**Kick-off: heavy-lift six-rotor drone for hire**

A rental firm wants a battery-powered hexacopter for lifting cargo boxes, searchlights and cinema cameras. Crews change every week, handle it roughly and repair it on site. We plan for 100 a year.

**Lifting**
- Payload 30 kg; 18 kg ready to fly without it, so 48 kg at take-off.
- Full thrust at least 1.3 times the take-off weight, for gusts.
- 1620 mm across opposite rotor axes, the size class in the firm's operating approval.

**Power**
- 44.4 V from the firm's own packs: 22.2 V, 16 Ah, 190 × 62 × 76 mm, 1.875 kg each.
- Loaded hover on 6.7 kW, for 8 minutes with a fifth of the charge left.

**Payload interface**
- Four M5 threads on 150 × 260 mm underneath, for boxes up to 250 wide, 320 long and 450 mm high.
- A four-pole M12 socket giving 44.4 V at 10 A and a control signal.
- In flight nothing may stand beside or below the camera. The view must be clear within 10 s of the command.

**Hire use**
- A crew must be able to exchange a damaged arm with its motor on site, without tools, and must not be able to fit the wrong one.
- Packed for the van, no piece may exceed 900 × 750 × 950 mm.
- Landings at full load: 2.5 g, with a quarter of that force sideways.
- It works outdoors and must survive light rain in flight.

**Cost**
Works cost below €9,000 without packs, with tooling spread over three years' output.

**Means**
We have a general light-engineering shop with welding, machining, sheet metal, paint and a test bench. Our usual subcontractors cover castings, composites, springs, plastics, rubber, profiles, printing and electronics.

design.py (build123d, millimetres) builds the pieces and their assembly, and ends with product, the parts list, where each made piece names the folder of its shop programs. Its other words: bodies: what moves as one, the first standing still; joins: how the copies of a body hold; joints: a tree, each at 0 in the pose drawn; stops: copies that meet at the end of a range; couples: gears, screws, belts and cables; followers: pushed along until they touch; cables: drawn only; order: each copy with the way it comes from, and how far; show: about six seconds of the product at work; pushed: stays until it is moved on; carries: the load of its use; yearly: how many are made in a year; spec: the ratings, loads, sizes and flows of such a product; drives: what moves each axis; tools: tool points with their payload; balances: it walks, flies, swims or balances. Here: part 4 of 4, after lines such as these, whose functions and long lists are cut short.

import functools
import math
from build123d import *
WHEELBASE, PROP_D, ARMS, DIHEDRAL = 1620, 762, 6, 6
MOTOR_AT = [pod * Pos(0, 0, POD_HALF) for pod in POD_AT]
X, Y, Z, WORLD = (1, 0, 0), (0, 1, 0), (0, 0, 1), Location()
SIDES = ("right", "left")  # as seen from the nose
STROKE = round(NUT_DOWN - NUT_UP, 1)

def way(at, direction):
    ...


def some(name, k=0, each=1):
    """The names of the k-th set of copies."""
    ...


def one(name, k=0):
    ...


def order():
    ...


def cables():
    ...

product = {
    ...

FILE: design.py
    "carries": [{"on": some("Bearer", 0, 4), "newtons": 295}],
    "balances": True,
    # Supply rails
    #   44.4 V, 160 A in loaded hover, 360 A at the rotors' peak: four 6S packs, 8 AWG leads, latching plugs, distribution board (two series pairs in parallel, each fused at 180 A).
    #   44.4 V, 10 A: payload socket, from the board's fuse F3; its other two poles take a pulse-width signal from the flight controller.
    #   9 V, 3 A: power module, from the board's fuse F1; it feeds the flight controller, and through it the inertial units, pucks and lamp.
    #   5 V, 1 A: regulator in the flight controller, for the receiver, whose two aerials lie on the nylon floor outside frame and belly plate.
    #   12 V, 2 A and 5 V, 0.1 A: regulators in the leg driver, from the board's fuse F2.
    #   F1 to F3 are 6.3 x 32 sand-filled ceramic fuses that break 10 kA at 125 V DC; the packs can drive about 1.2 kA into a short behind them.
    # Rotor motors: an 80 A speed controller in each pod, three 12 AWG phase leads; a 12 AWG pair from a socket on the board with its own 80 A fuse,
    # and a signal lead from outputs M1 to M6, both through the root connector and the spar's grommet.
    # Leg motors: the leg driver, a pair of leads each to a plug in the node and on down the sleeve inside its retract body; it takes a pulse-width signal from the flight controller.
    # Leg limits: two Hall switches on each limit board, by a four-core lead and a second plug to the driver's limit inputs. The driver brakes the motor there, within 0.1 mm,
    # and reports "down and locked" to the flight controller; its current cut-out is the back-up.
    # Sensors: two inertial units and the front puck on the controller's CAN ports, a puck on each inertial unit. There are no brakes or encoders.
    # Stop: the sticks stop the motors through the receiver; the pack plugs isolate the aircraft.
    "cables": cables(),
    "order": order(),
    "show": [{"move": {f"rotor {k + 1}": 720 for k in range(ARMS)}, "seconds": 1.5},
             {"move": {**{f"rotor {k + 1}": 2160 for k in range(ARMS)}, **{f"{side} nut": STROKE for side in SIDES}}, "seconds": 2, "steady": True},
             {"move": {f"rotor {k + 1}": 2880 for k in range(ARMS)}, "seconds": 1, "steady": True},
             {"move": {**{f"rotor {k + 1}": 4320 for k in range(ARMS)}, **{f"{side} nut": 0 for side in SIDES}}, "seconds": 2, "steady": True}],
    # 18 kg: the 48 kg take-off mass less the 30 kg payload
    "spec": {"grams": 18000, "volts": 44.4, "watts": 6700, "loads": [{"on": one("Motor base", k), "newtons": 128, "way": way(MOTOR_AT[k], Z)} for k in (0, 5)]},
}
